**Kick-off: omnidirectional driverless pallet stacker, 1,000 kg**

Our dealers serve small factories and warehouses whose aisles are too tight for a normal autonomous forklift. They want a driverless stacker that travels in any direction, turns on the spot and moves pallets between floor, conveyor and low rack. We plan 120 a year. It is a premium product: reliability and compactness come before price, but waste does not sell.

**Load**
- 1,000 kg, centred 600 mm from the fork heels and up to 600 mm above the forks.
- Pallets to EN 13698-1, 1,200 x 800 mm, entered from the 800 mm end. The two openings are 227 mm wide and 100 mm high, centred 186 mm either side of the middle, with no boards across the floor.
- Pallets stand side by side, 100 mm apart.
- Forks rise to at least 1,100 mm, at 0.1 m/s or more laden.

**Truck**
- At most 1,800 mm long, 1,050 wide and 2,150 high.
- At most 700 kg, for customers' goods lifts.
- Turns on the spot, with a pallet, within 2,000 mm.
- 1.2 m/s empty and 0.8 m/s laden on main routes.

**Site**
- Indoors, on dusty floors that are mopped wet.
- Ramps to 3%, and sills and joints to 5 mm, laden.
- Eight hours' work between charges, at an average draw of 350 W. Existing docks supply 48 V at 60 A.
- ISO 3691-4 applies.

**Dealers**
- They unload it by crane and service it with hand tools, without tipping it over.

**Making**
We have welding, machining, sheet metal, painting and assembly. Regular suppliers cover castings, forgings, mouldings, extrusions, gears, heat treatment, printed parts, springs and circuit boards.

## Design

I measure x forward from the mast's front faces and z up from the floor. With a budget of 610 kg for the truck, the laden weight is 1,610 x 9.81 = 15.8 kN.

## Design decisions

**1. The legs go into the pallet, under the forks.**
A counterbalanced truck loses on mass. Forks of 1,200 leave 600 of the permitted length behind the heel, so its own centre lies at most about 300 behind a front axle at the heel. Balance alone then takes 1,000 x 600 / 300 = 2,000 kg. Legs beside the pallet lose because the gap there is only 100. So each leg lies in a pallet opening, with a fork over it.

**2. The 100 mm opening is shared out.**
- The lowered fork's top is at 95. Below it come a 10 blade, a 1 mm wear strip and the leg's top at 84. That leaves room for wheels of 72.
- The leg is 170 wide and its tip 208, with 9.5 free each side.
- The payload puts 9.81 x 803 / 1,215 = 6.5 kN on the leg wheels. For the truck itself I allow 2.1 kN more, on the high side, so 4.3 kN a leg. At the root that is 4.3 x 1.045 = 4.5 kN m, or 63 MPa in the welded S355 box.
- The fork's 12 mm skirts stop after 852, short of the wide tip. Beyond them the blade works alone. A third of a fork's load, 1.64 kN, on the pallet's end board 0.29 m further out gives 475 N m over 200 x 10² / 6, or 143 MPa. A threefold margin exceeds S355's yield, so the blades are 450 HB wear steel.

**3. Wheel pairs steer by their difference in speed.**
A mecanum wheel of 72 would have rollers about 15 thick. Moving sideways over a 5 mm sill, such a roller needs 2.8 times its load as push. A single steered wheel needs a second motor too, and scrubs when it steers at a standstill. I use three differential sets: one in each leg and one in the body. Each has two servos, two spur stages a side, and a rocker that keeps both wheels loaded.
- Leg wheel: 0.95 x 0.5 N m x 14.4 = 6.8 N m, or 190 N at the floor.
- Body wheel, 160 across: 0.95 x 2.39 x 17.1 = 39 N m, or 485 N.
- Together: 4 x 190 + 2 x 485 = 1.73 kN continuous. A 3% ramp takes 0.47 kN, and rolling, taken as 3%, the same again.

**4. The body set is sprung between two casters.**
A body set alone would leave a support triangle only about 125 from the centreline to its edge under the load. Casters 510 apart widen that to about 208. A rigid drive set between them could lift off an uneven floor, so it slides 6 mm each way on two posts, under springs that press with 2.9 kN.

**5. A short ram and two chains double the lift.**
A direct ram for 1,005 of lift, standing at 222, would reach 222 + 2 x 1,005 = 2,232, over the height limit. A 600 stroke through two pulleys gives 1,200.
- Payload and an estimated 117 kg carriage load the ram with 2 x 11 = 22 kN. On a 50 bore that is 11.2 MPa; relief is at 13.5.
- Each BL 444 chain carries 5.5 kN and breaks at 44.5.
- Both runs of each chain hang plumb, so they put no side load on the rod.
- At 57 mm/s the ram needs 6.7 l/min and 1.25 kW of hydraulic power, from a 2 kW unit.

**6. One mast stage is enough.**
Fork tops at 1,295 put the upper rollers at 1,610, inside uprights that end at 1,780. The payload acts 645 ahead of the chains and brings 6.3 kN m; the carriage adds about 0.3. Over rollers 278 apart that is 12 kN a roller. Each 95 x 44 channel then bends at about 72 MPa, and a roller bends its 12 mm flange locally at up to about 3 x 12,000 / 12² = 250 MPa. S355 yields at 355; how many lifts the flange lasts has to be worked out.

**7. Leads have to survive steering.**
Each set swivels 100 degrees either way. In the legs there is no height for a loop, so flat ribbons wind 2.25 turns between a 34 hub and an 80 drum. The body's 13 mm torsion leads hang free for about 0.5 m in front of the battery, so they twist some 200 degrees a metre. Their type is rated for 360.

**8. Supply and stopping.**
The battery is 48 V and 75 Ah: 3,600 Wh / 350 W = 10.3 h. One of 60 Ah would last 8.2 h when new, with almost no reserve for ageing. All six driven wheels have brakes that close without power. Two corner scanners look out through a gap under the skirt. Forks first, they see too little, so that direction is held to 0.3 m/s, as is all travel with the forks above 300. A person could still be crushed there, so safety-rated detection ahead of the pallet must be worked out.

## Making 120 a year

No piece earns a mould or die.
- **Frame and carriage:** laser or flame cut plate and sawn sections, welded in jigs and powder coated. Ring seats in the leg tips are milled before welding.
- **Gear housings, rockers, body turret:** milled aluminium. Each housing's bearing seats and dowel holes are cut in one set-up.
- **Gears:** hobbed and case-hardened 16MnCr5, with ground seats.
- **Shafts, hubs, pulleys, most cylinder parts:** turned.
- **Covers:** laser cut and bent sheet.
- **Cable trays, drums and clamps:** sintered nylon powder, since the slits and tongues of the trays and drums would otherwise need moulds.
- **Bought:** servos, brakes, bearings, casters, mast rollers, chain, power unit, battery, filter mats, sensors and controllers.

## Assembly and service

1. Weld and coat the frame; fit grommets.
2. Lower the leg sets into their tips, then fit caps, cable drums and leg drives.
3. Stand the cylinder on its shelf and clamp it.
4. Raise the sprung body set from below; fit the casters.
5. Fit the power unit, and lower the carriage in from the top.
6. Fit the crosshead and pin the chains.
7. Fit electrics, cable duct, head, battery, covers and door.

The leg sets come out upwards, once the retaining compound round their swivel rings is broken with heat or a puller. The body set comes out downwards, with the truck hoisted about 420 plus the height of a lowered jack, and then standing on trestles, and that jack under the set. Two trestles stand under the feet of the uprights, and one across under both legs, 500 ahead of the mast. With the forks right down, legs and carriage are 217 kg some 495 ahead of the mast, and the other 392 kg lie some 115 behind. So the truck's centre is (217 x 495 - 392 x 115) / 609 = 102 ahead, between the trestles. The crane stays hooked on all the while. The door comes off after four screws and uncovers the battery and about half of the electrical plate.

## Check against the brief

- **1,000 kg at 600:** holds in the sums above. A pallet against its stops lies 15 further out, which adds 2% to the moment; proof load to be tested.
- **Pallet fit:** met in nominal sizes, with 5 above the forks and 9.5 beside the tips; whether the truck steers in that closely is to be tested.
- **Conveyor and low rack:** not shown. The legs stay on the floor under the load, and need a free space there 580 wide, 84 high and about 1,120 deep. Whether the sites have it must be asked of the buyer; where they don't, the legs can't stay as drawn.
- **Fork height 1,100:** met, 1,280 where the limit switch trips.
- **Lift speed 0.1 m/s:** 0.114 calculated; to be tested.
- **Size:** met, 1,599 x 910 x 1,940 over bumper and lidar, of 1,800 x 1,050 x 2,150 allowed.
- **Mass 700 kg:** estimated at 609; to be weighed.
- **Turning within 2,000:** met, about 1,740 with a pallet.
- **Speed:** at 1.2 m/s the leg servos turn at about 4,600 rpm, above their rated 4,000 but under their 6,000 limit. At 0.8 m/s laden they stay within rating. 1.2 m/s is allowed body first only, and forks first the truck is held to 0.3; to be tested.
- **3% ramp:** force is sufficient. A crest takes 9 of the legs' 16 clearance, before they flex; to be tested.
- **5 mm sill, laden:** missed from a standstill. A 72 wheel needs 0.59 of its load as push, up to 5 kN in all, against the motors' 4.5 kN peak. In the wet there is less, as the body wheels slip before they give their 2.2 of it. I expect it to cross with a run-up of 0.3 m/s; to be tested. From rest it must cross askew, one leg at a time: 0.59 x 4.3 = 2.5 kN. How it can cross squarely from rest has to be worked out.
- **Eight hours:** 10.3 calculated, and still 8.2 when the battery has aged to 80%, or 60 Ah; to be tested. Its 75 Ah must fit a case of 175 x 350 x 320, since there is no room round it, and a supplier must still be found.
- **48 V, 60 A docks:** the contacts are rated for 60 A; their fit to the docks is to be tested.
- **Dust and wet floors:** sealed leg drives, lip seals, drain holes, and filter mats over the door's vents, which would otherwise let dust in to the electrics; to be tested, also for heat. The mats are 5 thick and lie on the outside, since the battery tray leaves only 3.5 behind the door. They peel off by hand to be washed. The leg servos hang bare about 12 above the floor, and their protection class must still be specified. Dust and splashes from the body wheels can still rise to the electrics, through the 22 left open between deck and door and the deck's 45 x 100 notch for the leads. How to close both, with the leads free to twist, has to be worked out.
- **ISO 3691-4:** not met until there is detection ahead of the pallet; then to be tested.
- **Crane and hand tools:** two 630 kg hoist rings, and screwed covers; the lift, the stand on trestles and the removal of a leg set are to be tested.
- **Cost:** not costed.

Weak spots: the leg servos clear their bore by only about 1 mm. With a raised load the truck tips sideways at roughly 9 degrees, so sideways braking must stay gentle. A power cut drops all six brakes at once. With the forks above 300 the truck does 0.3 m/s at most and so brings 1,610 x 0.3² / 2 = 72 J, while to tip it must rise 208 x tan 4.5° = 16 mm, which takes 250 J. It should stay upright; to be tested with a raised load. Just below 300 it may do 1.0 m/s sideways, or 805 J, so whether the brakes can tip it there has to be worked out.

The model that follows has neither the detection ahead of the pallet nor a cure for the sill, and its deck still lets dust up from below. First the buyer must be asked about the legs' space under conveyors and racks, since the layout depends on it. Next:

1. Make forks-first travel and raised loads safe; until then it can't be released.
2. Find the battery's supplier and settle the sill, which also hold it up.
3. Then close the deck against dust.

design.py (build123d, millimetres) builds the pieces and their assembly, and ends with product, the parts list, where each made piece names the folder of its shop programs. Its other words: bodies: what moves as one, the first standing still; joins: how the copies of a body hold; joints: a tree, each at 0 in the pose drawn; flexible: thin and springy; stops: copies that meet at the end of a range; couples: gears, screws, belts and cables; rolls: how it runs on the floor; springs: their two ends; cables: drawn only; order: each copy with the way it comes from, and how far; show: about six seconds of the product at work; along: threaded on before the wire is fixed; carries: the load of its use; yearly: how many are made in a year; spec: the ratings, loads, sizes and flows of such a product; drives: what moves each axis; tools: tool points with their payload; tolerances: datums, sizes and fits that matter, by piece. Part 1 of 5:

FILE: design.py
"""Slim omnidirectional driverless pallet stacker for 1000 kg.

x runs along the forks from the front faces of the uprights, y across, z up from the floor.
"""

import functools
import math
from collections import defaultdict
from types import SimpleNamespace as Sizes

from build123d import *


# ---------------------------------------------------------------- sizes

PAYLOAD_KG = 1000
SIDES = (1, -1)

# Legs
UNDER, BASE_T = 13, 15
BASE_TOP = UNDER + BASE_T
LEG_TOP, LEG_Y, LEG_W, LEG_SKIN = 84, 186, 170, 8  # the legs lie in the middle of the openings of an EN 13698-1 pallet
BAR_T, BAR_H, BAR_BEVEL, LEG_FLOOR_T = 20, 60, 8, 5
BAR_Z = LEG_TOP - LEG_SKIN - BAR_H
ROOT_X, ROOT_BACK, ROOT_TOP, ROOT_RELIEF = 40, -70, 88, (11, 121)
ROOT_NOTCH_GAP, ROOT_NOTCH_R = 5, 8  # round the foot of the lowered carriage's roller bracket
TIP_X, TIP_END, TIP_W, CAP_T = 935, 1205, 208, 10
TIP_FLARE, TIP_CHAMFER, CAP_CHAMFER = 30, (70, 55), 4
CAP_Z = LEG_TOP - CAP_T
TIP_H = 60
LEG_LENGTH = TIP_X - ROOT_X
HAND_HOLE_X, HAND_HOLE = 405, (70, 45)
GREASE_X, GREASE_Z = -45, 67  # from the leg set's axis; height
LID_X, LID_GAP, LID_SCREWS = 650, 1, (675, 792, 910)
DRAINS, DRAIN_D = (HAND_HOLE_X, 620, 905), 12
LEG_DRIVE_X, LEG_DRIVE, LEG_DRIVE_PLUG = 775, (150, 100, 40), (14, 8, 24)  # its sockets' diameter, length and height

# Leg wheel sets
LEG_SET_X, SWIVEL = 1085, 100
LEG_RING = (180, 196, 8)  # thin-section four-point bearing J18008XP0
RING_JOURNAL, RING_SEAT = LEG_RING[0] - 0.07, LEG_RING[1] + 0.12  # its thin races bear no interference; wider than g6 and H7, and filled with retaining compound
TIP_BORE, TIP_NOTCH = 191, (34, 40)
CAP_SCREWS = [(x, s * y) for x, y in ((105, 40), (-75, 88), (-130, 60)) for s in SIDES]
CAP_RELIEF, CAP_GROOVE = (190, 2), 6.5
CHANNEL = Sizes(back=-139, width=22, floor=2.8, eye=85, ledge=(90.5, 6))  # the cables' way in the top of the cap; the ledge's diameter and height
CHANNEL_COVER = Sizes(back=-142, half=42, disc=114, t=2, gap=0.3, screws=[(x, s * y) for x, y in ((-130, 33), (-52, 33), (36, 36)) for s in SIDES])
LEG_STOP_R, LEG_STOP_ANGLE, LEG_STOP_PIN, LEG_STOP_LOBE = 75, 53, 6, 7
TURRET_FLANGE, TURRET_BORE, TURRET_FLAT = (186, 4.5), 170, 82
CODE_RING, SWIVEL_HEAD, SWIVEL_HEAD_AT, SWIVEL_HEAD_PITCH = (171, 179, 1.2), (12, 22, 6.3), (-84, -24), 14
RIBBON, LEAD_OUTLET = (1.6, 9.5), (8, 37, 48)  # a servo's flat lead; its outlet's diameter, height over the axle and distance from the flange
SPIRAL = Sizes(hub=34, drum=80, turns=2.25, end=105, grips=(60, 40), slit=3, tongue=1.5)  # both leads of a set; end and grips are angles
SPIRAL.start = SPIRAL.end - 360 * SPIRAL.turns
CABLE_TRAY = Sizes(d=88.4, t=1.2, floor=3, rim=7, hub=(3, 14), window=80, ear=11, screw=(46, 26))  # hub: wall and height; window: an angle
CABLE_DRUM = Sizes(low=-2, play=0.25, roof=1, spout=(54, 17))  # low: from the cap's underside; spout: its reach and its way
LEG_BRAKE = Sizes(d=36, length=26, seat=30, pcd=30, disc=(22, 2, 4), flat=0.5, play=0.3, seal=(12, 2), wall=3.5)  # disc: diameter, place and width

# Mast
UPRIGHT_D, UPRIGHT_W, UPRIGHT_T = 95, 44, 12
MAST_Y, MAST_TOP = 362, 1780
MAST_IN = MAST_Y - UPRIGHT_W
BULKHEAD_T, BULKHEAD_Z = 12, 258
BULKHEAD_X = -UPRIGHT_D - BULKHEAD_T
TIE_Z, TIE_H, TIE_D, TIE_Y, TIE_WALL = 843, 100, 30, 280, 4
TOP_TIE_H = 100
SHELF_T, SHELF_Y, SHELF_X = 20, 72, 34
RIB_Y, RIB_T, RIB_FOOT = 56, 10, 75
STAY_Z, STAY_T, STAY_GAP, STAY_SCREW_Y = 800, 20, 2, 46
HOIST_Y, HOIST_Z = 344, 1418
DUCT_W, DUCT_WALL, DUCT_Y, DUCT_Z = 40, 2, -255, (1120, 1760)
DUCT_SCREWS = (1140, 1720)
HANGER_Z, HANGER_H, HANGER_T = 1425, 80, 4
DUCT_OUTLET_Z = HANGER_Z + HANGER_H + 14
LOOP_D, LOOP_AT, LOOP_CLAMP, LOOP_CLAMP_PITCH = 18, (-36, -268, 1475), (30, 20), 16  # the energy chain and its fixed end
LIMIT_SWITCH, LIMIT_AT = (40, 76, 20), (-15, 1412)
LIMIT_SPOT, LIMIT_AHEAD = 28, 15  # it senses this far above its middle, and trips this far before the end of the lift
LIMIT_SCREWS = [(-11, 27), (1, 27)]

# Head
HEAD_Z, HEAD_TOP, HEAD_Y, HEAD_BACK = 1660, 1790, 368, -160
HEAD_T, HEAD_FRONT_T, HEAD_R = 4, 5, 9
HEAD_SCREW_Y, HEAD_SCREWS = MAST_Y - UPRIGHT_W / 2, (1682, 1764)
LIDAR_X, LIDAR_Z, LIDAR_W, LIDAR_PITCH = -95, 1824, 106, 80
LEVEL_PLATE, LEVEL_POSTS = (120, 150, 6), [(-42, 65), (42, 65), (0, -65)]
PUCK_AT, LIDAR_HOLE = (-45, -105), (-125, -120)
HEAD_CAMERA, CAMERA_AT = (90, 100, 28), (-95, 80)
CAMERA_WINDOW, CAMERA_PITCH, CAMERA_SUNK = 18, 70, 6
SPOT_AT, SPOT_PITCH = (200, 1735), 40

# Body. Each plan is the outline's +y half, from the front corner round to the back
COVER_PLAN = [(10, 445), (-140, 445), (-316, 205)]
CONSOLE_PLAN = [(-3, 430), (-101, 430), (-265, 200)]
PLAN_R, COVER_T, COVER_Z, SEAM = 18, 2, (148, 1003), 2
COVER_IN = MAST_Y + 4
SLANT = Vector(COVER_PLAN[2]) - Vector(COVER_PLAN[1])
DOOR_SEAM, COVER_SCREWS, DOOR_SCREW_Y = 245, (45, 210), 178  # the first two along the slanted face
VENTS = Sizes(size=(70, 6), pitch=(90, 16), count=(3, 6), z=(430, 880), mat=(280, 116, 5))  # the mats stay within the safety edge's reach
DOOR_STUD = Sizes(y=160, shoulder=7, head=11, hole=12, length=3.1)  # DIN 923 M5
DOOR_LIFT = (DOOR_STUD.hole - DOOR_STUD.shoulder) / 2
DOOR_PULL_AT, DOOR_PULL, DOOR_PULL_PITCH = (100, 790), (90, 32, 20), 108
COVER_RIB_T, COVER_RIB_W, COVER_RIB_END, COVER_RIB_IN = 10, 24, 150, 28
COVER_RIB_Z = (COVER_Z[0] + COVER_RIB_IN, COVER_Z[1] - COVER_RIB_IN)
SHOULDER_Z, ROOF_Z, HOOD_T = 1035, 1165, 3
BULKHEAD_TOP = ROOF_Z - HOOD_T
ROOF_SCREWS = (-180, 0, 300)
SKIRT_IN, SKIRT_T, SKIRT_Z, BUMPER_TOP = 5, 3, 85, 55
FOOT_BACK, SKIRT_Y = -86, 360
SAFETY_EDGE = (10, 23)
WING_T, CHEEK_Y, CHEEK_T = 12, 185, 10
WING_Z = COVER_Z[0] - WING_T
DECK_Z, DECK_T = 325, 10
INNER_BACK = COVER_PLAN[2][0] + COVER_RIB_W
RISER, CHEEK_HOLE, CHARGE_HOLE, LEG_HOLE, EDGE_HOLE = (-205, 240), (-215, 285), (-250, 215), (232, 215), (-150, 36)  # cable ways
GROMMETS = {"Deck": (54, DECK_T), "Cheek": (44, CHEEK_T), "Bulkhead": (40, BULKHEAD_T), "Duct": (25, DUCT_WALL), "Head": (25, HEAD_T), "Bumper": (12, SKIRT_T)}  # hole, wall
SCANNER_AT, SCANNER, SCANNER_PITCH, SCANNER_LEAD = (-120, 403), (60, 48, 32), 28, 18
STOP_AT, LAMP_AT, BUTTON_AT, ANTENNA_AT = (-56, 397), (-72, 1089), (-66, 1137), (-140, 55)
DISPLAY, DISPLAY_Z, DISPLAY_PITCH, KEY_Y = (120, 76), 1098, (136, 70), 125
ISOLATOR_Y, ISOLATOR, ISOLATOR_PITCH = -135, (48, 30), 62
BUTTON_HOLE = 22.3  # IEC 60947-5-1 panel hole
CHARGE_AT, CHARGE_PITCH = (-110, 112), 100

# Body wheel set and casters
BODY_SET_X, FLOAT = -130, 6
BODY_RING = Sizes(bore=55, outside=120, width=15, split=86, inner_pcd=65, outer_pcd=105)  # crossed-roller ring RU85
BODY_TURRET = Sizes(half=66, t=12, bore=60, relief=1, ear=12, lug=(41, 55), lug_w=28)
SPIGOT = (80, 48, 3, 4)
BODY_LEAD, LEAD_GAP, DECK_NOTCH = 13, 24, (45, 100, 15)  # a servo's lead; its room between battery and bulkhead; its way through the deck
LEAD_CLAMP = Sizes(pitch=19, half=8, long=20, squeeze=0.4, screws=10, swivel=(3, 234), frame=(-135, 743), tilt=30)  # swivel: x from the axis, and z; frame: y and z
LEAD_BRACKET = Sizes(t=4, wide=28, toe=10, screws=16)
FLOAT_T, FLOAT_X, FLOAT_Y = 15, (-75, 80), 152
BODY_STOP_R, BODY_STOP_PIN = 85, 10
ANGLE_RING, READ_HEAD, READ_HEAD_PITCH = (131, 10), (12, 36, 15), 26
POST_AT, POST_D, POST_FOOT = (-20, 118), 25, (44, 8)
GUIDE_FLANGE, GUIDE_SPIGOT, GUIDE_PCD, GUIDE_TOP = (70, 8), 36, 54, 400
DRIVE_SPRING = Sizes(wire=8, outer=64, coils=4, free=97)
DRIVE_WINDOW = (-290, 20, 165)
CASTER_AT, CASTER_PITCH, CASTER_WHEEL, CASTER_TRAIL, CASTER_ROOM = (-158, 255), (80, 60), (100, 36), 30, 82

# Lift
STROKE, LIFT_NOW, WORK_MPA, RELIEF_MPA = 600, 334, 12.5, 13.5
RAM_NOW = LIFT_NOW / 2
CYL_X, CYL_BORE, CYL_OD, ROD_D = -12, 50, 60, 35
CYL_Z, CYL_TOP = 222, 905
PLUG_H, PLUG_SPIGOT, PISTON_H = 24, 3, 25
FLANGE_D, FLANGE_T, FLANGE_PCD = 84, 15, 73
PISTON_Z = CYL_Z + PLUG_H + PLUG_SPIGOT
GLAND_SEAT, GLAND_SEAT_L, SEAL_LEAD_IN = 52.6, 10, 5  # wider than the free seal, which a cone of 15 degrees leads into the bore, ISO 5597
GLAND_NECK, GLAND_VENT = (56, 10), (2.5, 22.2)  # diameter and height; diameter and radius
GLAND_NOSE = CYL_TOP - FLANGE_T - (PISTON_Z + PISTON_H + STROKE)
TUBE_LENGTH = CYL_TOP - FLANGE_T - CYL_Z - PLUG_H
GUIDE_BAND, PISTON_SEAL, WIPER = (47, 3, 10), (40, 16, 6), (45, 7)  # bore, place, width
OIL_PORT, PORT_FACE = 13.16, (20, 2)  # G1/4, ISO 228, and its spot face
CHAIN = Sizes(pitch=12.7, high=12, plates=4.15, pin=5.08, width=19.5)  # leaf chain BL 444, ISO 4347, 44.5 kN
PULLEY_Z, PULLEY_Y, PULLEY_TREAD, PULLEY_GROOVE = 1008, 100, 69, 21
PULLEY_FLANGE, PULLEY_LIP, PULLEY_BORE = 88, 2, 46
CHAIN_R = (PULLEY_TREAD + CHAIN.high) / 2
CROSSHEAD, CROSSHEAD_DROP, ROD_SOCKET = (50, 166, 80), 58, 22
ROD_LENGTH = PULLEY_Z - CROSSHEAD_DROP + ROD_SOCKET - PISTON_Z - PISTON_H
SHAFT_D, SHAFT_HALF, SPACER_T, CLIP_T = 25, 121, 2, 1.2
ANCHOR_X, ANCHOR_BLOCK = CYL_X - CHAIN_R, 25  # both runs of each chain hang plumb
ANCHOR = Sizes(head=24, high=24, shank=130, thread=12, run_out=4, slot=4.4, slot_depth=14, eye=5.1, pin_z=17, take_up=18)  # for the chain's inner link

# Carriage, with the forks right down
HEEL_X, PLATE_T, PLATE_Y, PLATE_TOP, PLATE_R = 73, 25, 360, 371, 30
PLATE_X = HEEL_X - PLATE_T
FORK_TOP, FORK_L, FORK_W, FORK_H, BLADE_T, FORK_SKIRT_T = 95, 1200, 200, 65, 10, 12  # for a 1200 x 800 pallet, EN 13698-1
FORK_RAMP = (30, 6)  # leads the tip in under a sagging board
BLADE_BEVEL = 8  # at the heel, filled by the weld
FORK_Z, BLADE_Z = FORK_TOP - FORK_H, FORK_TOP - BLADE_T
FORK_SKIRT_L = TIP_X - 10 - HEEL_X
WEAR_STRIP, WEAR_STRIP_Y, TIP_LEAD_Y = (TIP_END - HEEL_X, 20, BLADE_Z - LEG_TOP), 40, -25  # the blades come down on these, not on the tip sensors' leads
NOSE, NOSE_X = (100, 45, 20), 1250
SWITCH_THREAD, TIP_SENSOR_THREAD, SENSOR_TAIL = 40, 30, 6
BRACKET_Y, BRACKET_T, ROLLER_Z = 292, 20, (132, 410)
BRACKET_FOOT_X, RIB_TOE = 15, 5  # the bracket's foot backs the plate beside the outer skirt
HEEL_RIB = Sizes(deep=22, knees=(60, 115), top=160)
ROLLER = Sizes(d=70.1, width=23, stub=35, shoulder=48, shim=1, play=0.25)  # combined roller 4.055
ROLLER_X = (-UPRIGHT_D + UPRIGHT_T + ROLLER.d / 2, -UPRIGHT_T - ROLLER.d / 2)
LUG_Z, LUG_W, LUG_T = 300, 40, 20
FLAG_Y, FLAG_T, FLAG_X, FLAG_Z = -218, 6, 10, (210, LIMIT_AT[1] + LIMIT_SPOT + LIMIT_AHEAD - 2 * STROKE)
FLAG_EYE = (FLAG_X + 8, FLAG_Z[0] + 10)
STOP_BAR, STOP_Z, STOP_GAP, STOP_TRAVEL, STOP_PITCH, STOP_PIN = (180, 30, 8), 114, 12, 5, 120, 8
SWITCH_X = HEEL_X + STOP_GAP - STOP_TRAVEL - 2
STOP_SPRING = Sizes(wire=1, outer=13, coils=3, free=17)
FORK_CAMERAS = {"Pallet camera": Sizes(y=0, z=66, size=(90, 26)), "Code camera": Sizes(y=0, z=116, size=(40, 30))}
JUNCTION_AT, JUNCTION, JUNCTION_PITCH = (-170, 325), (50, 70, 30), 66
DRAW_WIRE_AT, DRAW_WIRE, DRAW_WIRE_PITCH = (-2, -232), (90, 50, 105), 68

# Battery, power unit and electrics
BATTERY = (175, 350, 320)
BATTERY_X = BULKHEAD_X - LEAD_GAP - BATTERY[0] / 2
RAIL_L, RAIL_W, RAIL_T, RAIL_Y, TRAY_T, TRAY_SIDE, TRAY_LIP, TRAY_STOP = 145, 90, 12, 65, 3, 50, 20, 100
TRAY_SCREWS = (110, 2 * RAIL_Y)
TRAY_Z = DECK_Z + DECK_T + RAIL_W
BATTERY_TOP = TRAY_Z + TRAY_T + BATTERY[2]
STRAP_W, STRAP_T, STRAP_LEG, STRAP_PITCH = 80, 3, 40, 50
PUMP_AT, PUMP_BOLTS, PUMP_BLOCK = (-170, 245, 670), 70, (112, 100, 80)
PUMP_PORT_Z = PUMP_AT[2] + PUMP_BLOCK[2] / 2
PANEL_T = 6
PANEL_X = BULKHEAD_X - PANEL_T
PANEL = [(-340, 360), (-190, 360), (-190, 795), (175, 795), (175, 1145), (-210, 1145), (-210, 1100), (-340, 1100)]
PANEL_SCREWS = [(-265, 372), (-328, 790), (160, 810), (160, 1015), (-195, 1130)]
UNITS = {  # name: middle (y, z), size (y, z, depth)
    "Pump controller": ((-265, 460), (120, 150, 55)),
    "Contactor": ((-295, 600), (46, 80, 70)),
    "Main fuse": ((-215, 725), (36, 110, 35)),
    "Control fuse": ((-200, 912), (36, 60, 25)),
    "Pre-charge relay": ((-280, 792), (70, 44, 35)),
    "Distribution block": ((-265, 850), (110, 56, 40)),
    "Converter": ((-270, 1000), (100, 160, 40)),
    "Dual drive": ((-71, 863), (218, 116, 40)),
    "Safety controller": ((-100, 975), (154, 76, 85)),
    "Ethernet switch": ((40, 975), (100, 66, 45)),
    "Navigation computer": ((-90, 1083), (180, 110, 60)),
    "Motion controller": ((90, 1085), (150, 100, 35)),
}
CONTACTORS = {"first": (0, 0), "second": (60, 0), "charging": (0, 120)}
UNIT_EAR = 5
MAST_UNITS = {"Wi-Fi client": ((228, 1102), (84, 116, 40)), "Speaker": ((232, 990), (76, 76, 32))}
BOARD, BOARD_AT, BOARD_LIFT = (110, 80, 1.6), (110, 870), 8
BOARD_HOLES = [(x, s * 35) for x in (-50, 0, 50) for s in SIDES]
BOARD_PLUGS = {"supply": (-39, -31), "CAN in": (-25, -32), "CAN out": (-12, -32), "limit switch": (20, -32), "key switch": (36, -32),
               "valve": (-34, 31), "spot lamp": (-16, 32), "speaker": (12, 32), "left lamp": (25, 32), "right lamp": (38, 32)}
SOCKET, SOCKET_PITCH = (11, 12, 6), 14

# Standard parts
PITCH = {3: 0.5, 4: 0.7, 5: 0.8, 6: 1, 8: 1.25, 10: 1.5, 12: 1.75}
CLEARANCE = {3: 3.4, 4: 4.5, 5: 5.5, 6: 6.6, 8: 9, 10: 11, 12: 13.5}
CAP_HEAD = {3: 5.5, 4: 7, 5: 8.5, 6: 10, 8: 13, 10: 16, 12: 18}
BUTTON_HEAD = {4: 7.6, 5: 9.5, 6: 10.5, 8: 14, 10: 17.5}
BEARINGS = {"696": (6, 15, 5), "6001": (12, 28, 8), "6004": (20, 42, 12), "6205": (25, 52, 15)}
RIVET_BUSHES = {4: (7, 9.5, 3.8), 5: (8.4, 11, 4.4)}  # hole, body, height
LINERS = {"Leg rocker": (8, 10, 7, 15), "Body rocker": (14, 16, 12, 22), "Post": (25, 28, 20), "Rod": (35, 39, 30)}  # ISO 3547: bore, outside, length, flange
LINER_FLANGE = 1
KEYS = {6: (2, 1), 12: (4, 1.8)}  # DIN 6885: width, and depth in the hub
WASHERS = {8: (9, 28, 3), 10: (11, 34, 3)}  # DIN 440
DOWEL_PLAY, DOWEL_POSITION = 0.03, 0.03
PRESS, LIGHT_PRESS, K5, H7, END_PLAY, BACKLASH, LEAD_IN = 0.03, 0.02, 0.01, 0.01, 0.2, 0.06, 0.5
SMALL_GEAR_PRESS = 0.025


class Drive:
    """A differential set: two equal halves on one rocker, each a servo, two spur stages and a wheel. x forward, y up, z out along the axle from the set's middle."""

    def __init__(self, **sizes):
        self.__dict__.update(sizes)
        pinion, lay_gear, lay_pinion, gear = self.teeth
        self.ratio = lay_gear / pinion * gear / lay_pinion
        self.lay = Vector(self.modules[1] * (lay_pinion + gear) / 2, 0).rotate(Axis.Z, self.angles[0])
        self.motor = self.lay + Vector(self.modules[0] * (pinion + lay_gear) / 2, 0).rotate(Axis.Z, self.angles[1])
        self.top = max(y for _, y, *_ in self.outline)
        self.flange = self.split - 7
        self.first = self.split + 1
        self.second = self.first + self.widths[0] + 1
        self.floor = self.second + self.widths[1] + 2
        self.bearing = self.floor + self.reach
        self.lip = self.bearing + BEARINGS[self.outer][2]
        self.rim = self.face + self.wheel_gap
        self.pivot_z = self.wheel / 2 + self.pivot
        self.pinion_angle = self.angles[1] + 180 + 180 / pinion
        self.motor_screws = [self.motor + Vector(self.motor_pcd / 2, 0).rotate(Axis.Z, a) for a in range(45, 360, 90)]


# The outer bearing stands in a snout, under the middle of the tread. The housings' shoulders end the rocking, under the turret's flange
LEG = Drive(
    name="Leg", wheel=72, tread=32, wheel_gap=3, hub=58, cup=51, boss=34, nave=(69, 85), wheel_seat=20, key=(6, 14),
    modules=(0.8, 1), teeth=(15, 54, 12, 48), shift=0.3, widths=(5, 9), angles=(6, -2), gear_seat=16, neck=14, lay_seat=10, lay_collar=8, pinion_room=1.5,
    inner="6001", outer="6004", lay_bearing="696", split=19, face=44, reach=17, snout=(49, 68), seal=None,
    outline=[(-29.5, -23.5), (-20, -23.5, 9), (-6, -27.5), (6, -27.5), (20, -23.5, 9), (64, -23.5), (80.8, -12), (80.8, 23.6, 2), (72, 23.6, 9), (58, 30.5), (-29.5, 30.5)], corner=4,
    rocker=[(6, -27.5), (20, -23.5, 9), (64, -23.5), (80.8, -12), (80.8, 38.5, 1), (72, 38.5, 1), (68, 30.5, 8.5)],
    recess=[(29.5, -45), (100, -45), (100, 18), (82, 18), (70, 30), (70, 56), (29.5, 56)],
    pivot=31.5, rock=2.5, pin=(8, 16), pin_end=89.8,
    screws=[(-24.5, -18), (-24, 24.5)], screw=(4, 25, 6.5), low_screws=[(52, -18), (71.5, 2)], low_screw=(4, 12, 4.5), dowels=[(15, 26), (57, 24.5)], dowel=(4, 10),
    motor_body=[(52, 58, 3), (36, 10, 2)], motor_shaft=6, shaft_length=25, pilot=22, motor_pcd=38, motor_screw=(4, 12), torque=0.5, amps=(7, 21), brake=LEG_BRAKE,
)
# The housings' tops end the rocking, under the turret's edges
BODY = Drive(
    name="Body", wheel=160, tread=50, wheel_gap=1, hub=130, cup=100, nave=(75, 105), wheel_seat=20, key=(6, 25),
    modules=(1.5, 1.5), teeth=(17, 65, 17, 76), shift=0, widths=(12, 20), angles=(20, 61), gear_seat=25, neck=24, lay_seat=16, lay_collar=None, pinion_room=3,
    inner="6004", outer="6205", lay_bearing="6001", split=15.5, face=74, reach=0, snout=None, seal=(35, 7),
    outline=[(-66, -66), (66, -66), (125, -8), (138, 40), (138, 116.5), (25, 116.5), (-40, 58), (-66, 28)], corner=10,
    rocker=[(66, -66), (125, -8), (138, 40), (138, 116.5)],
    recess=[(54, 36.5, 38), (160, 36.5), (160, 140), (54, 140)],
    pivot=102, rock=3, pin=(14, 36), pin_end=54,
    screws=[(-54, -54), (40, -56), (123, 18), (8, 78)], screw=(6, 60, 9), low_screws=[], dowels=[(-57, -36), (30, 72)], dowel=(6, 16),
    motor_body=[(80, 94, 2), (62, 33, 2)], motor_shaft=12, shaft_length=20.5, pilot=40, motor_pcd=62, motor_screw=(5, 16), torque=2.39, amps=(22, 50), brake=None,
)
LUG_SLOT, CABLE_NOTCH = (56, 82), (20, 88)  # in the body's rocker: outer edge and floor
NOTCH_Z = BODY.wheel / 2 + CABLE_NOTCH[1]
BODY_TURRET_Z = 200
BODY_RING_Z = BODY_TURRET_Z + BODY_TURRET.t
FLOAT_Z = BODY_RING_Z + BODY_RING.width + SPIGOT[2]
FLOAT_TOP = FLOAT_Z + FLOAT_T
POST_LENGTH = GUIDE_TOP + FLOAT - FLOAT_TOP
GUIDE_Z = FLOAT_TOP + POST_FOOT[1] + FLOAT
DRIVE_SPRING.fitted = DECK_Z - GUIDE_FLANGE[1] - FLOAT_TOP
STOP_SPRING.fitted = STOP_GAP

# ---------------------------------------------------------------- features

UP, DOWN, FRONT, BACK, LEFT, RIGHT = (0, 0, 1), (0, 0, -1), (1, 0, 0), (-1, 0, 0), (0, 1, 0), (0, -1, 0)
STAND, HANG = (Align.CENTER, Align.CENTER, Align.MIN), (Align.CENTER, Align.CENTER, Align.MAX)
CUT = Mode.SUBTRACT


def facing(point, way=UP, x_dir=None):
    """A place on a face; its z points out of the face."""
    return Location(Plane(origin=point, x_dir=x_dir, z_dir=way))


def spots(points, z, way=UP):
    return [facing((*tuple(p)[:2], z), way) for p in points]


def grid(pitch, middle=(0, 0)):
    return [(middle[0] + i * pitch[0] / 2, middle[1] + j * pitch[1] / 2) for i in SIDES for j in SIDES]


def circle_of(pcd, count, start=0, middle=(0, 0)):
    return [Vector(middle) + Vector(pcd / 2, 0).rotate(Axis.Z, start + 360 * k / count) for k in range(count)]


def drill(places, d, depth):
    with Locations(*places):
        Cylinder(d / 2, depth, align=HANG, mode=CUT)


def tap_blind(places, size, depth):
    drill(places, size, depth)
    drill(places, size - PITCH[size], depth + 3 * PITCH[size])


def widen(places, d, mouth):
    """A 90 degree cone at a hole's mouth."""
    with Locations(*places):
        Cone(d / 2, mouth / 2, (mouth - d) / 2, align=HANG, mode=CUT)


def countersink(places, size, depth):
    """For ISO 10642 screws."""
    drill(places, CLEARANCE[size], depth)
    widen(places, CLEARANCE[size], 2.24 * size)


def seat(places, d, depth):
    """A close bore with its lead-in."""
    drill(places, d, depth)
    widen(places, d, d + 2 * LEAD_IN)


def shape(points, radius=0):
    """A polygon with round corners; a point's third number is its own radius."""
    with BuildSketch() as sketch:
        Polygon(*[p[:2] for p in points], align=None)
        for x, y, *own in points:
            if r := own[0] if own else radius:
                fillet(sketch.vertices().sort_by_distance((x, y, 0))[0], r)
    return sketch.sketch


def span(x0, x1, y0, y1, radius=0):
    return shape([(x0, y0), (x1, y0), (x1, y1), (x0, y1)], radius)


def polar(radius, angle, z=0):
    return Vector(radius, 0, z).rotate(Axis.Z, angle)


def sector(inner, outer, start, angle):
    """Part of a ring between two radii."""
    with BuildSketch() as sketch:
        Circle(outer)
        Circle(inner, mode=CUT)
        Polygon((0, 0), *[polar(2 * outer, start + angle * k / 2) for k in range(3)], align=None, mode=Mode.INTERSECT)
    return sketch.sketch


def both_halves(half):
    return half + [(x, -y, *r) for x, y, *r in half[::-1]]


def section(*points):
    """A turned piece's half section from (diameter, z) corners; a third number chamfers the corner."""
    corners, line = [Vector(p[0] / 2, 0, p[1]) for p in points], []
    for k, (corner, point) in enumerate(zip(corners, points)):
        neighbours = corners[k - 1], corners[(k + 1) % len(corners)]
        line += [corner + (n - corner).normalized() * point[2] for n in neighbours] if len(point) > 2 else [corner]
    return Face(Wire.make_polygon(line))


def sleeve(bore, outside, length, z=0):
    return section((bore, z), (outside, z), (outside, z + length), (bore, z + length))


def teeth(module, count, shift):
    """An involute spur gear of 20 degrees, one tooth on +x."""
    pressure, pitch = math.radians(20), module * count / 2
    base, root, tip = pitch * math.cos(pressure), pitch - module * (1.25 - shift), pitch + module * (1 + shift)
    thickness = module * (math.pi / 2 + 2 * shift * math.tan(pressure)) - BACKLASH

    def point(r, hand, k):
        angle = math.acos(min(base / r, 1))
        half = thickness / (2 * pitch) + math.tan(pressure) - pressure - math.tan(angle) + angle
        return Vector(r, 0).rotate(Axis.Z, 360 * k / count + hand * math.degrees(half))

    start, edges = max(base, root), []
    radii = [start + (tip - start) * f for f in (0, 0.1, 0.35, 0.65, 1)]
    for k in range(count):
        edges += [Edge.make_spline([point(r, hand, k) for r in radii]) for hand in SIDES]
        edges += [Edge.make_line(point(root, hand, k), point(start, hand, k)) for hand in SIDES if start > root]
        edges.append(Edge.make_three_point_arc(point(tip, -1, k), point(tip, 0, k), point(tip, 1, k)))
        edges.append(Edge.make_three_point_arc(point(root, 1, k), point(root, 0, k + 0.5), point(root, -1, k + 1)))
    return Face(Wire(edges))


def plan(corners, inset=0):
    """The body seen from above, that far inside its skin."""
    with BuildSketch() as sketch:
        add(shape(both_halves(corners), PLAN_R))
        if inset:
            offset(amount=-inset)
    return sketch.sketch


def band(corners, inset, thickness):
    """A wall that runs round the body from upright to upright."""
    with BuildSketch() as sketch:
        add(plan(corners, inset))
        add(plan(corners, inset + thickness), mode=CUT)
        add(span(-UPRIGHT_D, ROOT_X, -COVER_IN, COVER_IN), mode=CUT)
    return sketch.sketch


def on_slant(along, z, inset=0, side=1):
    """A place on the cover's slanted face."""
    way = SLANT.normalized()
    out = Vector(way.Y, -way.X)
    point = Vector(*COVER_PLAN[1], z) + way * along - out * inset
    return facing((point.X, side * point.Y, z), (out.X, side * out.Y, 0))


def behind_seam(gap):
    """All that lies behind the joint between the door and the side covers."""
    a, b = (on_slant(DOOR_SEAM + gap, 0, inset).position for inset in (-20, 20))
    return shape(both_halves([(b.X, b.Y), (a.X, a.Y), (2 * INNER_BACK, a.Y)]))


def bent_strip(points, thickness, radius):
    """The edge of a bent sheet, from the corners of its middle line; radius is the inner one."""
    with BuildSketch() as sketch:
        with BuildLine():
            FilletPolyline(*points, radius=radius + thickness / 2)
        trace(line_width=thickness)
    return sketch.sketch


def unit_holes(size):
    """In the ears at a unit's sides."""
    return [(s * (size[0] / 2 - 6), 0) for s in SIDES] if size[0] < 200 else grid((size[0] - 12, 48))


def unit_sockets(size):
    """Two rows on a unit's face."""
    count = int(size[0] / SOCKET_PITCH) - 1
    return [(SOCKET_PITCH * (k - (count - 1) / 2), s * (size[1] / 2 - 12), size[2]) for s in SIDES for k in range(count)]


def board_posts():
    return [(BOARD_AT[0] - u, BOARD_AT[1] + v) for u, v in BOARD_HOLES]


def panel_units():
    """Each unit on the electrical plate: name, middle, size."""
    (y, z), size = UNITS["Contactor"]
    return [(name, *unit) for name, unit in UNITS.items() if name != "Contactor"] + [("Contactor", (y + u, z + v), size) for u, v in CONTACTORS.values()]


# ---------------------------------------------------------------- frame


def make_base_plate():
    back, front, half = DRIVE_WINDOW
    with BuildPart() as part:
        with BuildSketch():
            add(plan(COVER_PLAN))
            add(span(0, ROOT_X, -MAST_Y, MAST_Y))
            add(span(back, front, -half, half, 40), mode=CUT)
            with Locations(*[(CASTER_AT[0], s * CASTER_AT[1]) for s in SIDES]):
                Circle(CASTER_ROOM, mode=CUT)
            with Locations((CASTER_AT[0], 0)):
                Rectangle(CASTER_ROOM, 2 * CASTER_AT[1], mode=CUT)
        extrude(amount=BASE_T)
    return part.part


def make_leg_root():
    """The block that joins a leg to its upright; the leg's cables rise through the slot, and the roller bracket's foot comes down into the notch."""
    inside, slot, slot_x, (x, y) = LEG_Y - LEG_W / 2, 40, -25, ROOT_RELIEF
    notch_x, near, far = BRACKET_FOOT_X - ROOT_NOTCH_GAP, BRACKET_Y - ROOT_NOTCH_GAP, BRACKET_Y + BRACKET_T + ROOT_NOTCH_GAP
    with BuildPart() as part:
        extrude(shape([(ROOT_X, inside), (ROOT_X, LEG_Y - slot / 2), (slot_x, LEG_Y - slot / 2, 15), (slot_x, LEG_Y + slot / 2, 15), (ROOT_X, LEG_Y + slot / 2),
                       (ROOT_X, near), (notch_x, near, ROOT_NOTCH_R), (notch_x, far, ROOT_NOTCH_R), (ROOT_X, far),
                       (ROOT_X, MAST_Y, 10), (-UPRIGHT_D, MAST_Y), (-UPRIGHT_D, MAST_IN - 8), (ROOT_BACK, MAST_IN - 33), (ROOT_BACK, DRIVE_WINDOW[2]),
                       (ROOT_BACK + DRIVE_WINDOW[2] - y, y), (x, y, 5), (x, inside)]), ROOT_TOP - BASE_TOP, dir=UP)
        tap_blind(spots([(DRAW_WIRE_AT[0] + s * DRAW_WIRE_PITCH / 2, -DRAW_WIRE_AT[1]) for s in SIDES], 0, DOWN), 6, 12)
    return part.part


def make_leg_bar():
    """Lies on its side. The end at the root is bevelled for a weld right through."""
    with BuildPart() as part:
        Box(LEG_LENGTH, BAR_H, BAR_T, align=(Align.MIN, Align.MIN, Align.CENTER))
        chamfer(part.edges().filter_by(Axis.Y).group_by(Axis.X)[0], BAR_BEVEL)
        tap_blind([facing((x - ROOT_X, BAR_H, 0), LEFT) for x in LID_SCREWS], 5, 11)
    return part.part


def make_leg_top():
    with BuildPart() as part:
        with BuildSketch():
            add(span(0, LID_X - ROOT_X, -LEG_W / 2, LEG_W / 2))
            with Locations((HAND_HOLE_X - ROOT_X, 0)):
                SlotOverall(*HAND_HOLE, mode=CUT)
        extrude(amount=LEG_SKIN)
    return part.part


def lid_screws():
    return [(x - LID_X, s * (LEG_W - BAR_T) / 2) for x in LID_SCREWS for s in SIDES]


def make_leg_lid():
    """The leg's drive and its plugs are reached through it."""
    with BuildPart() as part:
        extrude(span(LID_GAP, TIP_X - LID_X - LID_GAP, -LEG_W / 2, LEG_W / 2, 3), LEG_SKIN)
        countersink(spots(lid_screws(), LEG_SKIN), 5, LEG_SKIN)
    return part.part


def make_leg_floor():
    """The leg's tension flange. It also cools the drive."""
    half = LEG_W / 2 - BAR_T
    with BuildPart() as part:
        extrude(span(0, LEG_LENGTH, -half, half), LEG_FLOOR_T)
        drill(spots([(x - ROOT_X, 0) for x in DRAINS], LEG_FLOOR_T), DRAIN_D, LEG_FLOOR_T)
        drill(spots([(LEG_DRIVE_X - ROOT_X + x, y) for x, y in unit_holes(LEG_DRIVE)], LEG_FLOOR_T), 4, LEG_FLOOR_T)
    return part.part


def tip_outline(gap=0):
    back, end, half = TIP_X - LEG_SET_X, TIP_END - LEG_SET_X, TIP_W / 2
    return shape(both_halves([(end, half - TIP_CHAMFER[1]), (end - TIP_CHAMFER[0], half), (back + TIP_FLARE, half), (back + gap, LEG_W / 2 + 2, 0)]), 10)


def make_tip_housing():
    back = TIP_X - LEG_SET_X
    with BuildPart() as part:
        with BuildSketch():
            add(tip_outline())
            with Locations((back, 0)):
                RectangleRounded(2 * TIP_NOTCH[0], TIP_NOTCH[1], 12, mode=CUT)
            Circle(TIP_BORE / 2, mode=CUT)
        extrude(amount=TIP_H)
        seat([Pos(0, 0, TIP_H)], RING_SEAT, LEG_RING[2])
        drill(spots(CAP_SCREWS, TIP_H), 8, 18)
        drill(spots(CAP_SCREWS, TIP_H), 8 - PITCH[8], TIP_H)
        drill([facing((GREASE_X, s * TIP_W / 2, GREASE_Z - CAP_Z + TIP_H), (0, s, 0)) for s in SIDES], 6, 25)
    return part.part


def stop_groove():
    """The arc in which a leg set's stop pin runs."""
    play = 1
    half = SWIVEL - math.degrees(play / LEG_STOP_R)
    with BuildSketch() as sketch:
        with BuildLine():
            arc = CenterArc((0, 0), LEG_STOP_R, LEG_STOP_ANGLE - half, 2 * half)
        SlotArc(arc.edge(), LEG_STOP_PIN + 2 * play)
    return sketch.sketch


def cover_outline(gap=0):
    cover = CHANNEL_COVER
    with BuildSketch() as sketch:
        add(span(cover.back - gap, 0, -cover.half - gap, cover.half + gap, 6 + gap))
        Circle(cover.disc / 2 + gap)
        fillet(sketch.vertices().filter_by_position(Axis.X, -cover.disc / 2, 0), 6 - gap)
    return sketch.sketch


def cable_channel():
    return span(CHANNEL.back, 0, -CHANNEL.width / 2, CHANNEL.width / 2, 6)


def cap_windows():
    """Down into the leg, for the cable drum, and for the read head."""
    (x, y), (wide, long, _) = SWIVEL_HEAD_AT, SWIVEL_HEAD
    with BuildSketch() as sketch:
        add(span(CHANNEL.back, TIP_X - LEG_SET_X + TIP_NOTCH[0], -CHANNEL.width / 2, CHANNEL.width / 2, 6))
        Circle(CHANNEL.eye / 2)
        add(span(x - wide / 2 - 1, x + wide / 2 + 1, y - long / 2 - 1.5, 4 - CHANNEL.width / 2, 3.5))
    return sketch.sketch


def make_tip_cap():
    """Clamps the ring's outer race, and carries the swivel's stop and cable way. Its chamfer centres a pallet that comes down on it."""
    cover = CHANNEL_COVER
    with BuildPart() as part:
        extrude(tip_outline(LID_GAP), CAP_T)
        chamfer(part.edges().group_by(Axis.Z)[-1], CAP_CHAMFER)
        drill([facing((0, 0, 0), DOWN)], *CAP_RELIEF)
        extrude(stop_groove(), CAP_GROOVE, dir=UP, mode=CUT)
        extrude(Pos(0, 0, CAP_T - cover.t) * cover_outline(cover.gap), cover.t, mode=CUT)
        extrude(cap_windows(), CAP_T, dir=UP, mode=CUT)
        drill([Pos(0, 0, CAP_T)], CHANNEL.ledge[0], CAP_T - CHANNEL.ledge[1])
        extrude(Pos(0, 0, CHANNEL.floor) * cable_channel(), CAP_T, mode=CUT)
        drill(spots(cover.screws, CAP_T), 3, CAP_T)
        countersink(spots(CAP_SCREWS, CAP_T), 8, CAP_T)
    return part.part


def swivel_head_screws():
    return [(SWIVEL_HEAD_AT[0], SWIVEL_HEAD_AT[1] + s * SWIVEL_HEAD_PITCH / 2) for s in SIDES]


def make_channel_cover():
    t = CHANNEL_COVER.t
    with BuildPart() as part:
        extrude(cover_outline(), t)
        countersink(spots(CHANNEL_COVER.screws + swivel_head_screws(), t), 3, t)
    return part.part


def make_upright(side):
    """A mast channel, open toward the carriage; its back lies on the origin. Its only holes lie above the rollers' travel."""
    with BuildPart() as part:
        with BuildSketch():
            add(span(-UPRIGHT_D / 2, UPRIGHT_D / 2, 0, -side * UPRIGHT_W))
            add(span(UPRIGHT_T - UPRIGHT_D / 2, UPRIGHT_D / 2 - UPRIGHT_T, -side * UPRIGHT_T, -side * UPRIGHT_W), mode=CUT)
        extrude(amount=MAST_TOP - ROOT_TOP)
        drill([facing((UPRIGHT_D / 2, side * (HEAD_SCREW_Y - MAST_Y), z - ROOT_TOP), FRONT) for z in HEAD_SCREWS], 8, UPRIGHT_T)
    return part.part


def make_left_upright():
    return make_upright(1)


def make_right_upright():
    return make_upright(-1)


def strap_screws():
    return [(s * STRAP_PITCH / 2, BATTERY_TOP + STRAP_LEG - 12) for s in SIDES]


def swivel_clamp():
    """The middle of a lead clamp: the leads run along its y, and its z points away from what it is screwed to."""
    x, z = LEAD_CLAMP.swivel
    return facing((BODY_SET_X + x, 0, z), BACK, RIGHT)


def frame_clamp():
    return facing((BULKHEAD_X - LEAD_CLAMP.half, *LEAD_CLAMP.frame), BACK, RIGHT) * Rot(0, 0, LEAD_CLAMP.tilt)


def clamp_screws(clamp=Location()):
    return [clamp * Pos(0, s * LEAD_CLAMP.screws / 2, LEAD_CLAMP.half) for s in SIDES]


def make_bulkhead():
    t = BULKHEAD_T
    with BuildPart() as part:
        half = [(MAST_Y - 8, BULKHEAD_TOP), (MAST_Y - 8, COVER_Z[0]), (CHEEK_Y, COVER_Z[0]), (CHEEK_Y, BULKHEAD_Z, 20)]
        extrude(shape(half + [(-y, *rest) for y, *rest in half[::-1]]), t, dir=UP)
        drill(spots([(s * LEG_HOLE[0], LEG_HOLE[1]) for s in SIDES], t), *GROMMETS["Bulkhead"])
        drill(spots([(PUMP_AT[1], PUMP_PORT_Z)], t), 30, t)
        drill(spots([middle for middle, _ in MAST_UNITS.values()], t), 24, t)
        drill(spots([(PUMP_AT[1] + s * PUMP_BOLTS / 2, PUMP_PORT_Z) for s in SIDES], t), CLEARANCE[10], t)
        drill(spots([(y + dy, z + dz) for (y, z), size in MAST_UNITS.values() for dy, dz in unit_holes(size)], t), 4, t)
        drill(spots(PANEL_SCREWS + strap_screws(), t), 6, t)
        drill(spots([(DUCT_Y, DUCT_SCREWS[0])], t), 5, t)
        drill(spots([(p.position.Y, p.position.Z) for p in clamp_screws(frame_clamp())], t), 4, t)
        tap_blind([facing((y, BULKHEAD_TOP, t / 2), LEFT) for y in ROOF_SCREWS], 4, 10)
    return part.part


def camera_screws():
    return [(BULKHEAD_X + BULKHEAD_T / 2, CAMERA_AT[1] + s * CAMERA_PITCH / 2) for s in SIDES]


def make_top_tie():
    """The obstacle camera hangs under it."""
    with BuildPart() as part:
        extrude(span(-MAST_Y + 8, MAST_Y - 8, MAST_TOP - TOP_TIE_H, MAST_TOP - 10), BULKHEAD_T)
        drill(spots([(DUCT_Y, DUCT_SCREWS[1])], BULKHEAD_T), 5, BULKHEAD_T)
        tap_blind([facing((y, MAST_TOP - TOP_TIE_H, x - BULKHEAD_X), RIGHT) for x, y in camera_screws()], 5, 11)
    return part.part


def make_cross_tie():
    """The tube on which the chains are anchored."""
    with BuildPart() as part:
        with BuildSketch(Plane.XZ):
            RectangleRounded(TIE_D, TIE_H, TIE_WALL + 2)
            RectangleRounded(TIE_D - 2 * TIE_WALL, TIE_H - 2 * TIE_WALL, 2, mode=CUT)
        extrude(amount=TIE_Y, both=True)
    return part.part


def make_anchor_block():
    """Welded to the cross tie, under the pulley's tangent."""
    with BuildPart() as part:
        Box(ANCHOR_BLOCK, ANCHOR_BLOCK, TIE_H, align=STAND)
        drill([Pos(0, 0, TIE_H)], CLEARANCE[ANCHOR.thread], TIE_H)
    return part.part


def make_cylinder_shelf():
    back, front = -UPRIGHT_D - CYL_X, SHELF_X - CYL_X
    with BuildPart() as part:
        extrude(shape(both_halves([(front, SHELF_Y, 25), (back, SHELF_Y)])), SHELF_T)
        drill([Pos(0, 0, SHELF_T)], CYL_OD + 1, SHELF_T)
        drill(spots(circle_of(FLANGE_PCD, 4, 45), SHELF_T), CLEARANCE[6], SHELF_T)
    return part.part


def make_shelf_rib():
    high = TIE_Z - BULKHEAD_Z - SHELF_T
    with BuildPart() as part:
        extrude(shape([(0, 0), (RIB_FOOT, 0), (RIB_FOOT, 30), (TIE_D - 6, high), (0, high)]), RIB_T)
    return part.part


def make_cylinder_stay():
    with BuildPart() as part:
        with BuildSketch():
            add(span(-UPRIGHT_D - CYL_X, -STAY_GAP, -RIB_Y, RIB_Y))
            Circle(CYL_OD / 2, mode=CUT)
        extrude(amount=STAY_T)
        tap_blind([facing((-STAY_GAP, s * STAY_SCREW_Y, STAY_T / 2), FRONT) for s in SIDES], 8, 16)
    return part.part


def make_cylinder_clamp():
    with BuildPart() as part:
        with BuildSketch():
            Circle(CYL_OD / 2 + 10)
            add(span(-CYL_OD, STAY_GAP, -CYL_OD, CYL_OD), mode=CUT)
            add(span(STAY_GAP, STAY_T, -RIB_Y, RIB_Y))
            Circle(CYL_OD / 2, mode=CUT)
        extrude(amount=STAY_T)
        drill([facing((STAY_T, s * STAY_SCREW_Y, STAY_T / 2), FRONT) for s in SIDES], CLEARANCE[8], STAY_T)
    return part.part


def make_cheek():
    """Carries the deck and a wing, and props the back of the base plate."""
    foot = 34
    with BuildPart() as part:
        extrude(shape([(BULKHEAD_X, DECK_Z), (INNER_BACK, DECK_Z), (INNER_BACK, BASE_TOP), (INNER_BACK + foot, BASE_TOP), (INNER_BACK + foot, WING_Z - 12, 15), (BULKHEAD_X, WING_Z - 12)]), CHEEK_T)
        drill(spots([CHEEK_HOLE, CHARGE_HOLE], CHEEK_T), *GROMMETS["Cheek"])
    return part.part


def guide_screws(side):
    return circle_of(GUIDE_PCD, 3, 180, (BODY_SET_X + POST_AT[0], side * POST_AT[1]))


def make_deck():
    """The body servos' leads rise through the notch."""
    deep, wide, corner = DECK_NOTCH
    with BuildPart() as part:
        with BuildSketch():
            add(shape(both_halves([(BULKHEAD_X, MAST_Y - 8), (-175, MAST_Y - 8), (INNER_BACK, CHEEK_Y + CHEEK_T + 6)])))
            with Locations((BULKHEAD_X, 0)):
                RectangleRounded(2 * deep, wide, corner, mode=CUT)
            with Locations(*[(RISER[0], s * RISER[1]) for s in SIDES]):
                Circle(GROMMETS["Deck"][0] / 2, mode=CUT)
        extrude(amount=DECK_T)
        drill(spots([(BODY_SET_X + POST_AT[0], s * POST_AT[1]) for s in SIDES], DECK_T), GUIDE_SPIGOT + 0.3, DECK_T)
        drill(spots(guide_screws(1) + guide_screws(-1), DECK_T), CLEARANCE[5], DECK_T)
    return part.part


def make_wing():
    """Carries a caster and a corner scanner."""
    with BuildPart() as part:
        with BuildSketch():
            add(plan(COVER_PLAN, SKIRT_IN + SKIRT_T))
            add(shape([(ROOT_X, MAST_Y), (ROOT_X, 2 * MAST_Y), (2 * INNER_BACK, 2 * MAST_Y), (2 * INNER_BACK, CHEEK_Y + CHEEK_T), (-UPRIGHT_D, CHEEK_Y + CHEEK_T), (-UPRIGHT_D, MAST_Y)]), mode=Mode.INTERSECT)
        extrude(amount=WING_T)
        drill(spots(grid(CASTER_PITCH, CASTER_AT), WING_T), 8, WING_T)
        drill(spots([(SCANNER_AT[0] + s * SCANNER_PITCH / 2, SCANNER_AT[1]) for s in SIDES], WING_T), CLEARANCE[4], WING_T)
        drill(spots([(SCANNER_AT[0], SCANNER_AT[1] - SCANNER_LEAD)], WING_T), 14, WING_T)
    return part.part


def make_cover_rib():
    t = COVER_RIB_T
    with BuildPart() as part:
        with BuildSketch():
            add(plan(COVER_PLAN, COVER_T))
            inner = [on_slant(along, 0, COVER_RIB_W).position for along in (12, SLANT.length - 8)]
            add(shape([(ROOT_X, MAST_Y), (ROOT_X, 2 * MAST_Y), (2 * INNER_BACK, 2 * MAST_Y), (2 * INNER_BACK, COVER_RIB_END), (INNER_BACK, COVER_RIB_END),
                       (INNER_BACK, inner[1].Y), (inner[0].X, inner[0].Y), (-UPRIGHT_D, inner[0].Y, 10), (-UPRIGHT_D, MAST_Y)]), mode=Mode.INTERSECT)
        extrude(amount=t)
        tap_blind([on_slant(along, t / 2, COVER_T) for along in COVER_SCREWS] + [facing((COVER_PLAN[2][0] + COVER_T, y, t / 2), BACK) for y in (DOOR_SCREW_Y, DOOR_STUD.y)], 5, 10)
    return part.part


def make_bumper_band():
    with BuildPart() as part:
        extrude(band(COVER_PLAN, SKIRT_IN, SKIRT_T), BUMPER_TOP - BASE_TOP)
        drill([facing((COVER_PLAN[2][0] + SKIRT_IN, EDGE_HOLE[0], EDGE_HOLE[1] - BASE_TOP), BACK)], *GROMMETS["Bumper"])
    return part.part

def make_foot_cheek():
    """The gap under it, and under the skirt, is the corner scanners' view."""
    with BuildPart() as part:
        with BuildSketch():
            add(band(COVER_PLAN, SKIRT_IN, SKIRT_T))
            add(span(FOOT_BACK, ROOT_X, 0, 2 * MAST_Y), mode=Mode.INTERSECT)
        extrude(amount=COVER_Z[0] - 1 - SKIRT_Z)
    return part.part


def make_skirt():
    along = (COVER_PLAN[1][1] - SKIRT_Y) / -SLANT.normalized().Y
    a, b = (on_slant(along, 0, inset).position for inset in (-20, 20))
    x = COVER_PLAN[2][0] + SKIRT_IN
    with BuildPart() as part:
        with BuildSketch():
            add(band(COVER_PLAN, SKIRT_IN, SKIRT_T))
            add(shape(both_halves([(b.X, b.Y), (a.X, a.Y), (2 * INNER_BACK, a.Y)])), mode=Mode.INTERSECT)
        extrude(amount=COVER_Z[0] - 1 - SKIRT_Z)
        drill([facing((x, CHARGE_AT[0] + s * CHARGE_PITCH / 2, CHARGE_AT[1] - SKIRT_Z), BACK) for s in SIDES], RIVET_BUSHES[5][0], SKIRT_T)
        drill([facing((x, CHARGE_AT[0] + s * CHARGE_PITCH / 5, CHARGE_AT[1] - SKIRT_Z), BACK) for s in SIDES], 16, SKIRT_T)
    return part.part


def make_battery_rail():
    with BuildPart() as part:
        Box(RAIL_L, RAIL_T, RAIL_W)
        tap_blind(spots([(s * TRAY_SCREWS[0] / 2, 0) for s in SIDES], RAIL_W / 2), 5, 10)
    return part.part


def make_battery_tray():
    """Two sides and a lip at the back locate the battery; a stop at the front keeps it off the body servos' leads."""
    t, half, back = TRAY_T, BATTERY[1] / 2 + 3, -BATTERY[0] / 2 - 3
    with BuildPart() as part:
        sides = bent_strip([(-half, TRAY_SIDE), (-half, t / 2), (half, t / 2), (half, TRAY_SIDE)], t, t)
        extrude(Plane.YZ.offset(back + 8) * sides, BATTERY[0] - 8, dir=FRONT)
        lip = bent_strip([(back + 10, t / 2), (back, t / 2), (back, TRAY_LIP)], t, t)
        extrude(Plane.XZ * lip, half - 20, both=True)
        extrude(Pos(0, half - 20, 0) * Rot(0, 0, 180) * (Plane.XZ * lip), TRAY_STOP, dir=RIGHT)
        drill(spots(grid(TRAY_SCREWS), t), CLEARANCE[6], t)
    return part.part


def make_battery_strap():
    t, back = STRAP_T, BATTERY_X - BATTERY[0] / 2 - BULKHEAD_X - 3
    with BuildPart() as part:
        extrude(Plane.XZ * bent_strip([(-t / 2, STRAP_LEG), (-t / 2, t / 2), (back, t / 2), (back, -STRAP_LEG)], t, t), STRAP_W / 2, both=True)
        drill([facing((0, y, z - BATTERY_TOP), FRONT) for y, z in strap_screws()], CLEARANCE[6], t)
    return part.part


def make_electrical_plate():
    """Also the drives' heat spreader. Each unit comes off by itself, from the door's side."""
    with BuildPart() as part:
        extrude(shape(PANEL, 6), PANEL_T)
        drill(spots([(y - dy, z + dz) for _, (y, z), size in panel_units() for dy, dz in unit_holes(size)], PANEL_T), 4, PANEL_T)
        drill(spots(PANEL_SCREWS, PANEL_T), CLEARANCE[6] + 0.4, PANEL_T)
        drill(spots(board_posts(), PANEL_T), 3, PANEL_T)
    return part.part


def make_io_board():
    with BuildPart() as part:
        with BuildSketch():
            RectangleRounded(*BOARD[:2], 3)
        extrude(amount=BOARD[2])
        drill(spots(BOARD_HOLES, BOARD[2]), 3.2, BOARD[2])
    return part.part


# ---------------------------------------------------------------- covers, hood and head


def make_side_cover():
    """The same piece serves both sides, turned over."""
    with BuildPart() as part:
        with BuildSketch():
            add(band(COVER_PLAN, 0, COVER_T))
            add(behind_seam(0), mode=CUT)
            add(span(2 * INNER_BACK, ROOT_X, 0, -2 * MAST_Y), mode=CUT)
        extrude(amount=COVER_Z[1] - COVER_Z[0])
        drill([on_slant(along, z - COVER_Z[0]) for along in COVER_SCREWS for z in COVER_RIB_Z], CLEARANCE[6], COVER_T)
    return part.part


def pull_screws():
    return [(s * DOOR_PULL_AT[0] + k * DOOR_PULL_PITCH / 2, DOOR_PULL_AT[1]) for s in SIDES for k in SIDES]
